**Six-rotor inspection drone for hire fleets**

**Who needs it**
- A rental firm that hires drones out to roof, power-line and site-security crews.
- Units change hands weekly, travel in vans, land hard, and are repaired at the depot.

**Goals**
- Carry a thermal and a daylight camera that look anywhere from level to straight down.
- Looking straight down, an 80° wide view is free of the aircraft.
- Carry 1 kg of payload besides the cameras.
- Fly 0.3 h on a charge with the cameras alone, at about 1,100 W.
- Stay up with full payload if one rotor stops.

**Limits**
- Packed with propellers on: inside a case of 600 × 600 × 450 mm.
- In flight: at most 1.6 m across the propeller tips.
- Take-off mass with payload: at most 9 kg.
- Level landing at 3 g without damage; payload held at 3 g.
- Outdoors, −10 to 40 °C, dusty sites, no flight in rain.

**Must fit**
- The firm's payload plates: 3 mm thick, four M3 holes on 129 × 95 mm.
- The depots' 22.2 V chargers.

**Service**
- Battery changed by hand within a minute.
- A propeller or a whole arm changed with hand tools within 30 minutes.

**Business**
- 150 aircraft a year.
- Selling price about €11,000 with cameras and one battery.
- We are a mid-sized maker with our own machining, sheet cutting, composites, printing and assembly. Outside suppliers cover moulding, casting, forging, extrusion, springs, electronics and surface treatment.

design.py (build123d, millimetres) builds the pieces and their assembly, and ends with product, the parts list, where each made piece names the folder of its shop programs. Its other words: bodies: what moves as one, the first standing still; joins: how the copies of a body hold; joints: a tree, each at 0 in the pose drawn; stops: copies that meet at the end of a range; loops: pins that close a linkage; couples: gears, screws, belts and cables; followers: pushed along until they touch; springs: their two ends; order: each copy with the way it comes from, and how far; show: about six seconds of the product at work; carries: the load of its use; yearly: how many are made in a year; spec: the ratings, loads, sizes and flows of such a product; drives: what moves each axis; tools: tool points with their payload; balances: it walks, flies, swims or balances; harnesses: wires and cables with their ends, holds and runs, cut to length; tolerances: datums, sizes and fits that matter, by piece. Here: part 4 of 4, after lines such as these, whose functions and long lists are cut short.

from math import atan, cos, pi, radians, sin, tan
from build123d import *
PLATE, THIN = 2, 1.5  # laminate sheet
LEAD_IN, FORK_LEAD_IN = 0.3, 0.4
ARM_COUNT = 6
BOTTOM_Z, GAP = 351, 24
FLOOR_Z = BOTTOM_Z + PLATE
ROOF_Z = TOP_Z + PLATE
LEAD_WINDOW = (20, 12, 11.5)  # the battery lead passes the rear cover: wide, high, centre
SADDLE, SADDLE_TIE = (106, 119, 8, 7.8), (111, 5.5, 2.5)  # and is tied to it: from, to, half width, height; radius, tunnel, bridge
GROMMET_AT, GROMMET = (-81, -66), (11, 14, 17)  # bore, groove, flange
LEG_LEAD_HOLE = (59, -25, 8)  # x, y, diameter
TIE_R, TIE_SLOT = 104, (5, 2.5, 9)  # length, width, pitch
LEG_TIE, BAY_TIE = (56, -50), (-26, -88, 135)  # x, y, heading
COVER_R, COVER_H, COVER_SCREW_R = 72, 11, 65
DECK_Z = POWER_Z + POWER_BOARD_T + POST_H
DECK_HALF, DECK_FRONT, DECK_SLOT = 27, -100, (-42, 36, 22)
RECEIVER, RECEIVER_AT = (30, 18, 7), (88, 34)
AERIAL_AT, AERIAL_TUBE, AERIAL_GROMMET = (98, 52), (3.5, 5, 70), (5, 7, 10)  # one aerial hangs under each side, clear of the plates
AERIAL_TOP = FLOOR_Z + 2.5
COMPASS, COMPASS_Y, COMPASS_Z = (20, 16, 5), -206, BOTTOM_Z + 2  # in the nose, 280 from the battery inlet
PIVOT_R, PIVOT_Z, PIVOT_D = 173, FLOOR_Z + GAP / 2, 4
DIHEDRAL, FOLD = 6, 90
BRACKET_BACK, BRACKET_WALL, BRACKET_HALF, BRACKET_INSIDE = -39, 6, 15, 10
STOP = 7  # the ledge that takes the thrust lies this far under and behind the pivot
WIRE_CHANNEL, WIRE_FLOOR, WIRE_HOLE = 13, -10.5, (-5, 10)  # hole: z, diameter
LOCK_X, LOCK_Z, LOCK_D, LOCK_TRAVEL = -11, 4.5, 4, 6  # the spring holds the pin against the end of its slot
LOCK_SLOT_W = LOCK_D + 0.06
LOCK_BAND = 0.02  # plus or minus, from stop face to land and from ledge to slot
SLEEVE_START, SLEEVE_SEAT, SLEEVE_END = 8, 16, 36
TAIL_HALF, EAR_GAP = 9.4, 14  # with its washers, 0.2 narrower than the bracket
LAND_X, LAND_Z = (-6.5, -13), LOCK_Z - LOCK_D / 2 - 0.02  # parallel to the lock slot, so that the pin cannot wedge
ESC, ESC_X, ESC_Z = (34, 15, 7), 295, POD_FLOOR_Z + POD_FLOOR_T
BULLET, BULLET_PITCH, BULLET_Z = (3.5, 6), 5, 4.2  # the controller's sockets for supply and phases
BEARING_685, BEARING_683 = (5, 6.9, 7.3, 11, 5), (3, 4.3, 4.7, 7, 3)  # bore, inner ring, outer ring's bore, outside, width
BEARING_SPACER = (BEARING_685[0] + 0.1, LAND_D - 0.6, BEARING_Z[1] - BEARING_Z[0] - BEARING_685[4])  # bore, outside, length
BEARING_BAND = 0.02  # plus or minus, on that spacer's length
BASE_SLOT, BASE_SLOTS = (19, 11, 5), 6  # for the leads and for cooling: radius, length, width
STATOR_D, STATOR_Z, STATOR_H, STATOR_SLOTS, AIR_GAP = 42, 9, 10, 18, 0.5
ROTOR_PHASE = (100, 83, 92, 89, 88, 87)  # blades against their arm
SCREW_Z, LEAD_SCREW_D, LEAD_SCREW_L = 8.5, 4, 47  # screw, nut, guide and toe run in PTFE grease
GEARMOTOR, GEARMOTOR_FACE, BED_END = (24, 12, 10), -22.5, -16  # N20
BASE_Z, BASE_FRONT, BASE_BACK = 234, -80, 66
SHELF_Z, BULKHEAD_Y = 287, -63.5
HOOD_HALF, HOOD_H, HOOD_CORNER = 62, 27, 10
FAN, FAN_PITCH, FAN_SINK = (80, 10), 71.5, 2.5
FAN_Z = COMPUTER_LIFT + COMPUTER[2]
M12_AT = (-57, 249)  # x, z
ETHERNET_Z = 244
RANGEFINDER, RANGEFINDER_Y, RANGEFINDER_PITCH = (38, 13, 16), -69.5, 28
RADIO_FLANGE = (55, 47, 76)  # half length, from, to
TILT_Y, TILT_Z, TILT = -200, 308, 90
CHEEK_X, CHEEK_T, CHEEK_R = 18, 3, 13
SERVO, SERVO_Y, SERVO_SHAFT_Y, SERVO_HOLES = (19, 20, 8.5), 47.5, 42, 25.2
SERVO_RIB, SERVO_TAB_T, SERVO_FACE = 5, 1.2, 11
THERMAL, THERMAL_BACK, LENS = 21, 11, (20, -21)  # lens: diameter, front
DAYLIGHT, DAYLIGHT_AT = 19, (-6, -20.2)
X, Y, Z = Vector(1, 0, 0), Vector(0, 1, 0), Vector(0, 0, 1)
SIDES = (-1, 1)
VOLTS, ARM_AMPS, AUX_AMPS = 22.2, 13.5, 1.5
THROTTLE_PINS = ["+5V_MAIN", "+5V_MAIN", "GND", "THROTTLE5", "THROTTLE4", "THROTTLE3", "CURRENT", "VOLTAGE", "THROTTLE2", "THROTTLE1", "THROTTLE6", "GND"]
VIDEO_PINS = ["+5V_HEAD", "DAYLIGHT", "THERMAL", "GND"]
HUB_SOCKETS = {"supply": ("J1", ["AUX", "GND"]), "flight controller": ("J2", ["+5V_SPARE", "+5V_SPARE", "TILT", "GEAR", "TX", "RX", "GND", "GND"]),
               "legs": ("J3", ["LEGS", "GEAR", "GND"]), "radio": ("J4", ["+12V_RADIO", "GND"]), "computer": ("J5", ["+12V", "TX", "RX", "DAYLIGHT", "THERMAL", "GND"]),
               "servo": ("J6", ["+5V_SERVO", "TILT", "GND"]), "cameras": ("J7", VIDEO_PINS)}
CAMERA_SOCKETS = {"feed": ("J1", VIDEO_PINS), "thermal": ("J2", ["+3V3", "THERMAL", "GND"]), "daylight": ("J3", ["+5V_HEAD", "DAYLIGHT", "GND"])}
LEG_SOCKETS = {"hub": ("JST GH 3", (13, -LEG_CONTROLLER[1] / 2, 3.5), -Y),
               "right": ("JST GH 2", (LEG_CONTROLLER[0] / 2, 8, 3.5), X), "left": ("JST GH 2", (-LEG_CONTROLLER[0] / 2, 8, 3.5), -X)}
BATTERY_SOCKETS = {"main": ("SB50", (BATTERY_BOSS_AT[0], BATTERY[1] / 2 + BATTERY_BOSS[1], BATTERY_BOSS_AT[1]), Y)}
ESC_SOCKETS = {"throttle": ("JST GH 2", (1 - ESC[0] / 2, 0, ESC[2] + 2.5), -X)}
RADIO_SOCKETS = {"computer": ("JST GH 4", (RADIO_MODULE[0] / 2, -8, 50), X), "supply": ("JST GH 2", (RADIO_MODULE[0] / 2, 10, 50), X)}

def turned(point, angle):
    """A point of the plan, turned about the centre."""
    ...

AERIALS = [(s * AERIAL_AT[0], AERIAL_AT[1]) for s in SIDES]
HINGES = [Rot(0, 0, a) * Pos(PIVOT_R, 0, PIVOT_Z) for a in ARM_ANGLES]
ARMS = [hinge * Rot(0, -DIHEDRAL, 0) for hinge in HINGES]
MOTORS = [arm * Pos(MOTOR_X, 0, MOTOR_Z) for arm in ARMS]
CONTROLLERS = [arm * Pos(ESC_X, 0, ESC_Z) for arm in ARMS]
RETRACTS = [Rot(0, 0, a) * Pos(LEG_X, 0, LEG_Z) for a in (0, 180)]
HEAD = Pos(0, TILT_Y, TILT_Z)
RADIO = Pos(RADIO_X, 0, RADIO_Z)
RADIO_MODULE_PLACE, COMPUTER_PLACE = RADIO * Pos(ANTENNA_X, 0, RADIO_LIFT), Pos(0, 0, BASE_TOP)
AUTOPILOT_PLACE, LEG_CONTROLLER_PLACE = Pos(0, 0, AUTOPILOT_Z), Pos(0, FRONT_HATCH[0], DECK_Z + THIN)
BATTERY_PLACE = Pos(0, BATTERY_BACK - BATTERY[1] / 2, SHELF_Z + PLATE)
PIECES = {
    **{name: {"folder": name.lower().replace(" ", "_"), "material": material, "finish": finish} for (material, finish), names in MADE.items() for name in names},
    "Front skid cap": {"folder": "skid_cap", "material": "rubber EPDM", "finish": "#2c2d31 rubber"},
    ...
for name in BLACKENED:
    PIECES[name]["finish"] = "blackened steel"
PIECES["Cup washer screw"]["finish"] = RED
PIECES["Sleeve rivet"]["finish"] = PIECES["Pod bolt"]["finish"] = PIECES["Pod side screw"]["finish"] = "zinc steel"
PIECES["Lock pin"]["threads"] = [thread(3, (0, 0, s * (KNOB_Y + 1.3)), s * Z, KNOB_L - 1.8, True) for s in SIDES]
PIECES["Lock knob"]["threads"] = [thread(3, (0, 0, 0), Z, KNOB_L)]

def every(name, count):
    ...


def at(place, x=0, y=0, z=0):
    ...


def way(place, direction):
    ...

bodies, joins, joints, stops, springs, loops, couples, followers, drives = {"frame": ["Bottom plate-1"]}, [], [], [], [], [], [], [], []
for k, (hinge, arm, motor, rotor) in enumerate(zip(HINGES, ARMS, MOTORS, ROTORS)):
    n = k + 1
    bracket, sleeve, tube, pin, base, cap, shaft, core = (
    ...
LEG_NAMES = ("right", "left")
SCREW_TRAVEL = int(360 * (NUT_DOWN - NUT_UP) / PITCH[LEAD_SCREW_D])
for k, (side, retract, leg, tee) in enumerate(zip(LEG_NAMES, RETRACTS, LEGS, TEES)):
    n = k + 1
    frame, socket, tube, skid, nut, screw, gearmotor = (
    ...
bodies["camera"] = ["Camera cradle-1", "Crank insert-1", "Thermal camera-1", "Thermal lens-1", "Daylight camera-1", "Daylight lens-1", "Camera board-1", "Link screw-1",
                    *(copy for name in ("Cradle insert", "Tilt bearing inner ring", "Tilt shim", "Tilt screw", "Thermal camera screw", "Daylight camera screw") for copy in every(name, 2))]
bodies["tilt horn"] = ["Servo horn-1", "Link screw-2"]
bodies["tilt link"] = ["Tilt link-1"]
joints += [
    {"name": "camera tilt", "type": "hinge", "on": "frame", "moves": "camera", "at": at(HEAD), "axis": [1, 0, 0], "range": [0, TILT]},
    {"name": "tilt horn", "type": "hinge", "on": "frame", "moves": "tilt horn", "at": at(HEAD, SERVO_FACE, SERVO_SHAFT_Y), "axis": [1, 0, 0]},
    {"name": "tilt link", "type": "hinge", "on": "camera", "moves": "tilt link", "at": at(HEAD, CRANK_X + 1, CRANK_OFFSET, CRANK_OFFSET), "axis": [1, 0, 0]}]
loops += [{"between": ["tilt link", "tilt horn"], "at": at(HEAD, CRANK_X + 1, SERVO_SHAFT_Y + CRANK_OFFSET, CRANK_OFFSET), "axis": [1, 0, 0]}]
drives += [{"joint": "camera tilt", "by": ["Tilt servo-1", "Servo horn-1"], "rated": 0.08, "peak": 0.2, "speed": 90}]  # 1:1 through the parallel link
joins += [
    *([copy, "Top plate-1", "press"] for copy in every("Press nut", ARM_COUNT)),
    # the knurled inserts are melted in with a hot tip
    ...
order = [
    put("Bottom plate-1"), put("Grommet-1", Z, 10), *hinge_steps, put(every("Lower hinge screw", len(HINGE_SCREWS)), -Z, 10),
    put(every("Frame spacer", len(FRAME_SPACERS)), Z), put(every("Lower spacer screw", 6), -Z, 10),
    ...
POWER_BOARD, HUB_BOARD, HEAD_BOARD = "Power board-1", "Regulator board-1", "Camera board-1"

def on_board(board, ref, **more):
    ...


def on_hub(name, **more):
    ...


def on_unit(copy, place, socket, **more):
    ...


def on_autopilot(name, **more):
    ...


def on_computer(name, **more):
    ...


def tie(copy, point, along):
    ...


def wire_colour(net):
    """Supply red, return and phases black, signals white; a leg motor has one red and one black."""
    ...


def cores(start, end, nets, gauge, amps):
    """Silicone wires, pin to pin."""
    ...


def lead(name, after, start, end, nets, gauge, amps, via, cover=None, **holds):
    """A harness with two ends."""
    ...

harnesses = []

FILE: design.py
# An arm's lead is drawn out through hinge and tube, small plugs first. It stays with the body when arm or controller is changed.
for n, (hinge, arm, motor, place) in enumerate(zip(HINGES, ARMS, MOTORS, CONTROLLERS), 1):
    controller = f"Speed controller-{n}"
    supply, phases = (on_unit(controller, place, ("bullet", (s * ESC[0] / 2, 0, BULLET_Z), s * X), pitch=BULLET_PITCH) for s in SIDES)
    harnesses += [
        {"name": f"Arm {n}", "after": f"Arm pivot nut-{n}",
         "ends": {"power": on_board(POWER_BOARD, f"J1{n}", keyed="reaches only its own socket"),
                  "signal": on_board(POWER_BOARD, f"J2{n}", keyed="reaches only its own socket"),
                  "esc": {**supply, "keyed": "one pin and one socket"}, "throttle": on_unit(controller, place, ESC_SOCKETS["throttle"])},
         "holds": {"tie": tie("Bottom plate-1", at(hinge, TIE_R - PIVOT_R, 0, 3 - GAP / 2), way(hinge, X)),
                   "fork": {"at": at(arm, 235, 0, -5), "along": way(arm, X)}},
         "runs": [["power", 33, "tie"], ["signal", 55, "tie"],
                  ["tie", 330, at(hinge, BRACKET_BACK, 0, WIRE_HOLE[0]), at(hinge, 0, 0, -5.2), at(arm, SLEEVE_SEAT, 0, -2), at(arm, 80, 0, -3), "fork"],
                  ["fork", 30, "esc"], ["fork", 43, "throttle"]],
         "wires": [["GND", "power.1", "esc.1", "AWG16 silicone black", ARM_AMPS], ["VBAT", "power.2", "esc.2", "AWG16 silicone red", ARM_AMPS],
                   [f"THROTTLE{n}", "signal.1", "throttle.1", "AWG26 silicone white", 0.01], ["GND", "signal.2", "throttle.2", "AWG26 silicone black", 0.01]]},
        lead(f"Phases {n}", f"@controller {n}", on_unit(f"Stator winding-{n}", motor, ("lead", (BASE_SLOT[0], 0, STATOR_Z - 2), -Z), row=way(motor, Y), pitch=3),
             phases, ["U", "V", "W"], 16, 18, [29, at(arm, 334, 0, 0)])]

PACK_AMPS = ARM_COUNT * ARM_AMPS + AUX_AMPS
harnesses += [
    {"name": "Battery", "after": "Rear cover-1",  # with AWG6 contacts the SB50 is rated for 120 A
     "ends": {"minus": on_board(POWER_BOARD, "J1", by="ring M5", out=list(Y)), "plus": on_board(POWER_BOARD, "J2", by="ring M5", out=list(Y)),
              "pack": on_unit("Battery-1", BATTERY_PLACE, BATTERY_SOCKETS["main"], after="Thumb screw-2", amps=120)},
     "holds": {"saddle": tie("Rear cover-1", (0, SADDLE_TIE[0], FLOOR_Z + LEAD_WINDOW[2]), Y)},
     "runs": [["minus", 23, "saddle"], ["plus", 23, "saddle"], ["saddle", 150, [2, 150, 365], [19, 182, 343], [37, 154, 321], "pack"]],
     "wires": [["GND", "minus.1", "pack.1", "AWG6 silicone black", PACK_AMPS], ["PACK", "plus.1", "pack.2", "AWG6 silicone red", PACK_AMPS]]}]

for n, (side, s, retract) in enumerate(zip(LEG_NAMES, (1, -1), RETRACTS), 1):
    hole_x, hole_y = s * LEG_LEAD_HOLE[0], LEG_LEAD_HOLE[1]
    harnesses += [lead(f"{side.capitalize()} retract", "Leg controller-1", on_unit("Leg controller-1", LEG_CONTROLLER_PLACE, LEG_SOCKETS[side], keyed="by its side"),
                       on_unit(f"Retract gearmotor-{n}", retract, ("lead", (GEARMOTOR_FACE - GEARMOTOR[0], 0, SCREW_Z + 3), -X), pitch=1.5), ["LEG_A", "LEG_B"], 28, 0.15,
                       [55, [s * 46, -73, 371], "tie", 65, [hole_x, hole_y, FLOOR_Z], [s * 55, -10, 346]],
                       tie=tie("Bottom plate-1", (s * LEG_TIE[0], LEG_TIE[1], FLOOR_Z + 1), Y))]

# The aerials' bare tips hang in their tubes, 35 to 65 under the bottom plate
AERIAL_TAPES = {name: {"by": "tape", "on": "Bottom plate-1", "at": [x, y, FLOOR_Z + 0.6], "along": list(turned((1, 0, 0), heading))}
                for name, x, y, heading in (("right", 56, 60, 135), ("rear", 0, 94, 180), ("left", -56, 60, 225))}
AERIAL_WAYS = [("Left", -10, [45, [72, 52, 358], "right", 80, [44, 78, 365], "rear", 80, [-44, 78, 365], "left", 65, [-70, 51, 357], [-91, 52, 369]], AERIAL_TAPES),
               ("Right", 10, [28, [98, 46, 368]], {})]
for n, (side, x, via, holds) in enumerate(AERIAL_WAYS, 1):
    mouth = {"by": "glue", "on": f"Aerial tube-{n}", "at": [*AERIALS[n - 1], AERIAL_TOP - 2], "along": list(-Z), "after": f"Aerial tube-{n}"}
    harnesses += [
        {"name": f"{side} aerial", "after": "Receiver-1", "holds": {**holds, "mouth": mouth},
         "ends": {"a": on_unit("Receiver-1", Pos(*RECEIVER_AT, FLOOR_Z), ("U.FL", (x, -4, RECEIVER[2]), Z), exit=list(Y), keyed="either will do"),
                  "tip": {"by": "open", "at": [*AERIALS[n - 1], AERIAL_TOP - AERIAL_TUBE[2] + 1], "out": list(Z)}},
         "runs": [["a", *via, "mouth", AERIAL_TUBE[2] - 3, "tip"]], "cables": [{"kind": "coax", "d": 1.13, "from": "a", "to": "tip"}]}]

harnesses += [
    lead("Regulator supply", "@nose", on_board(POWER_BOARD, "J4"), on_hub("supply"), HUB_SOCKETS["supply"][1], 22, AUX_AMPS, [85], "twisted"),
    lead("Throttle", "Flight controller-1", on_board(POWER_BOARD, "J3", after="Power board-1"), on_autopilot("throttle"), THROTTLE_PINS, 28, 0.6, [33, [-4, -42, 368]]),
    lead("Hub", "Flight controller-1", on_hub("flight controller"), on_autopilot("hub"), HUB_SOCKETS["flight controller"][1], 28, 0.6,
         [115, [2, -100, 365], [10, -58, 363], [9, -42, 369]]),
    lead("Legs", "Leg controller-1", on_hub("legs", keyed="rear edge"), on_unit("Leg controller-1", LEG_CONTROLLER_PLACE, LEG_SOCKETS["hub"]), HUB_SOCKETS["legs"][1], 28, 0.2, [38]),
    lead("Receiver", "Flight controller-1", on_unit("Receiver-1", Pos(*RECEIVER_AT, FLOOR_Z), ("lead", (-RECEIVER[0] / 2, -3, 4), -X), pitch=1.2), on_autopilot("receiver"),
         ["+5V", "SBUS", "GND"], 28, 0.06, [65, [50, 20, 368]]),
    lead("Compass", "Flight controller-1", on_unit("Compass-1", Pos(0, COMPASS_Y, COMPASS_Z), ("lead", (COMPASS[0] / 2, 0, 2), X), pitch=1), on_autopilot("compass"),
         ["+5V", "SCL", "SDA", "GND"], 28, 0.01, [60, [32, -200, 354], "floor", 140, [40, -135, 357], [32, -112, 359], [31, -75, 366], "deck", 45, [32, -18, 374]], "twisted",
         floor={"by": "tape", "on": "Nose housing-1", "at": [42, -170, BOTTOM_Z + 1.2], "along": list(Y)},
         deck=tie("Avionics deck-1", (DECK_HALF + 1.2, DECK_SLOT[0], DECK_Z + THIN / 2), Y)),
    lead("GNSS", "Flight controller-1", on_unit("GNSS module-1", Pos(0, 0, ROOF_Z + COVER_H), ("lead", (0, 3, 0), -Z), pitch=0.9), on_autopilot("gnss"),
         ["+5V", "GNSS_TX", "GNSS_RX", "PPS", "GND"], 30, 0.06, [120, [0, 18, 386.3], [-14, 36, 385], [-38, 20, 383], [-40, -2, 381]]),
    {"name": "Bay", "after": "Radio bracket screw-1",
     "ends": {"radio feed": on_hub("radio"), "radio": on_unit("Radio module-1", RADIO_MODULE_PLACE, RADIO_SOCKETS["supply"]), "computer feed": on_hub("computer"),
              "computer": {"on": "Mission computer-1", "drawn": "Computer plug-1", "by": "M12 8", "at": [M12_AT[0], -HOOD_HALF - 11.5, M12_AT[1] + 13], "out": list(Z)}},
     "holds": {"floor": tie("Bottom plate-1", (*BAY_TIE[:2], FLOOR_Z + 2.3), turned((1, 0, 0), BAY_TIE[2])), "fork": {"at": [*GROMMET_AT, BOTTOM_Z - 10], "along": list(-Z)},
               "bracket": tie("Radio bracket-1", at(RADIO, -2.5, 8 - RADIO_FLANGE[0], RADIO_FLANGE[2] + 1.5), Y),
               "bulkhead": {"by": "tape", "on": "Bulkhead-1", "at": [M12_AT[0], BULKHEAD_Y - 2.5, 292], "along": list(-Z)}},
     "runs": [["radio feed", 52, "floor"], ["computer feed", 50, "floor"],
              {"via": ["floor", 90, [-45, -76, 369], [-68, -73, 368], [*GROMMET_AT, FLOOR_Z], "fork"], "cover": "braid"},
              {"via": ["fork", 105, [-78, -85, 313], [-78, -75, 285], "bracket", 90, [-79, -5, 272], [-79, 10, 260], "radio"], "cover": "red sleeve"},
              ["fork", 62, [-70, -74, 320], "bulkhead", 33, "computer"]],
     "wires": cores("radio feed", "radio", HUB_SOCKETS["radio"][1], 26, 0.42),
     "cables": [{"kind": "6x0.14 flexible cable", "d": 3.8, "from": "computer feed", "to": "computer",
                 "cores": [[net, str(pin), str(pin), wire_colour(net), 0.01 if wire_colour(net) == "white" else 0.92] for pin, net in enumerate(HUB_SOCKETS["computer"][1], 1)]}]},
    lead("Ethernet", "Radio bracket screw-1", on_computer("radio", after="Mission computer-1", keyed="side"), on_unit("Radio module-1", RADIO_MODULE_PLACE, RADIO_SOCKETS["computer"]),
         ["TXP", "TXN", "RXP", "RXN"], 28, 0, [33, [-72, 0, ETHERNET_Z]], "twisted"),
    lead("Fan", "Computer fan-1", on_unit("Computer fan-1", COMPUTER_PLACE, ("lead", (FAN[0] / 2, 20, FAN_Z + 7), X), pitch=1.2), on_computer("fan"),
         ["+12V", "GND"], 28, 0.09, [43, [53, 6, 258]]),
    lead("Rangefinder", "Rangefinder-1", on_unit("Rangefinder-1", Pos(0, RANGEFINDER_Y, BASE_Z), ("lead", (0, RANGEFINDER[1] / 2, -8), Y), pitch=1.2),
         on_computer("rangefinder", keyed="underside"), ["+5V", "RANGE_TX", "RANGE_RX", "GND"], 28, 0.08, [27]),
    lead("Servo", "Lower damper screw-1", on_hub("servo", keyed="left edge"), on_unit("Tilt servo-1", HEAD, ("lead", (SERVO_FACE - SERVO[0], SERVO_Y + 4, 0), -X), pitch=1.2),
         HUB_SOCKETS["servo"][1], 28, 0.35, [80, [-46, -148, 350], [-36, -148, 332], [-16, -148, 323]]),
    lead("Cameras", "Lower damper screw-1", on_hub("cameras"), on_board(HEAD_BOARD, "J1"), VIDEO_PINS, 30, 0.3,
         [75, [-46, -157, 350], [-34, -156, 322], "tie", 60, [-32, -198, 312], [-30, -201, 324]], tie=tie("Camera yoke-1", at(HEAD, -CHEEK_X - CHEEK_T - 1.2, 24, 0), -Y)),
    lead("Thermal", "Camera board-1", on_board(HEAD_BOARD, "J2"), on_unit("Thermal camera-1", HEAD, ("lead", (6.5, THERMAL_BACK, 3.5), Y), pitch=1),
         CAMERA_SOCKETS["thermal"][1], 30, 0.15, [24]),
    lead("Daylight", "Camera board-1", on_board(HEAD_BOARD, "J3"),
         on_unit("Daylight camera-1", HEAD, ("lead", (-3, DAYLIGHT_AT[0] + 7, DAYLIGHT_AT[1]), Y), pitch=1), CAMERA_SOCKETS["daylight"][1], 30, 0.12, [55, at(HEAD, -3, 20, -4)]),
]


# ======== The aircraft at work

def rotors(turns):
    return {f"rotor {k + 1}": (-1) ** k * 360 * turns for k in range(ARM_COUNT)}


def gear(angle):
    return {f"{side} screw": angle for side in LEG_NAMES}


def all_arms(joint, value):
    return {f"{joint} {k + 1}": value for k in range(ARM_COUNT)}


def blades_stowed(share):
    """At 1, both blades of each rotor lie back along their arm."""
    return {f"blade fold {k + 1}{side}": share * (end - phase) for k, phase in enumerate(ROTOR_PHASE) for side, end in (("a", 180), ("b", 0))}


# The lock pin passes between land and slot while the ears lie on the ledge; these sizes hold after coating
LEVEL, LEDGE_X = Rot(0, DIHEDRAL, 0), (LOCK_X - STOP) / 2
EAR_Y, SLOT_Y = (TAIL_HALF + EAR_GAP / 2) / 2, (BRACKET_HALF + BRACKET_INSIDE) / 2
SPACER_FACE_R = BEARING_685[1] / 2 - LEAD_IN
tolerances = {
    "Root sleeve": {"datums": [at(LEVEL, LEDGE_X, EAR_Y, -STOP), [0, EAR_Y, 0]],
                    "features": [{"at": at(LEVEL, LOCK_X, s * EAR_Y, LAND_Z), "place": LOCK_BAND} for s in SIDES]},
    "Hinge bracket": {"datums": [[LEDGE_X, EAR_Y, -STOP], [0, SLOT_Y, 0]],
                      "features": [{"at": [LOCK_X - 1, s * SLOT_Y, LOCK_Z + LOCK_SLOT_W / 2], "place": LOCK_BAND} for s in SIDES]},
    "Lock pin": {"features": [{"at": [0, LOCK_D / 2, EAR_Y], "size": "h8"}]},
    # Each spacer is faced to the measured land of its base, so that both match within the bearings' own end play
    "Bearing spacer": {"datums": [[SPACER_FACE_R, 0, 0]], "features": [{"at": [SPACER_FACE_R, 0, BEARING_SPACER[2]], "place": BEARING_BAND}]},
}

product = {
    "name": "Industrial hexacopter drone",
    "yearly": 150,
    "balances": True,
    "pieces": PIECES,
    "bodies": bodies,
    "joins": joins,
    "joints": joints,
    "stops": stops,
    "springs": springs,
    "loops": loops,
    "couples": couples,
    "followers": followers,
    "drives": drives,
    "harnesses": harnesses,
    "tolerances": tolerances,
    "order": order,
    "tools": [{"on": "Base plate-1", "at": [0, 0, BASE_Z], "payload_kg": 1}],  # amid the four M3 payload posts, 129 x 95
    "carries": [{"on": every("Payload post", 4), "newtons": 30}],  # the payload at 3 g
    "spec": {"grams": 6500, "volts": 22.2, "watts": 1100, "run_hours": 0.3, "use": "outdoor", "celsius": [-10, 40],
             "loads": [{"on": "Hub plate-1", "newtons": 34, "way": way(ARMS[0], Z)}]},  # one rotor's full thrust
    "show": [
        {"move": rotors(1), "seconds": 0.6, "steady": True},
        {"move": {**rotors(4), **gear(SCREW_TRAVEL)}, "seconds": 1.3, "steady": True},
        {"move": {**rotors(6), "camera tilt": TILT}, "seconds": 0.9, "steady": True},
        {"move": {**rotors(9), **gear(0), "camera tilt": 0}, "seconds": 1.3, "steady": True},
        {"move": rotors(10), "seconds": 0.6},
        {"move": {**blades_stowed(1), **all_arms("lock", LOCK_TRAVEL)}, "seconds": 0.5},
        {"move": all_arms("arm fold", FOLD), "seconds": 1},
        {"move": all_arms("arm fold", 0), "seconds": 1},
        {"move": {**blades_stowed(0), **all_arms("lock", 0)}, "seconds": 0.5},
    ],
}
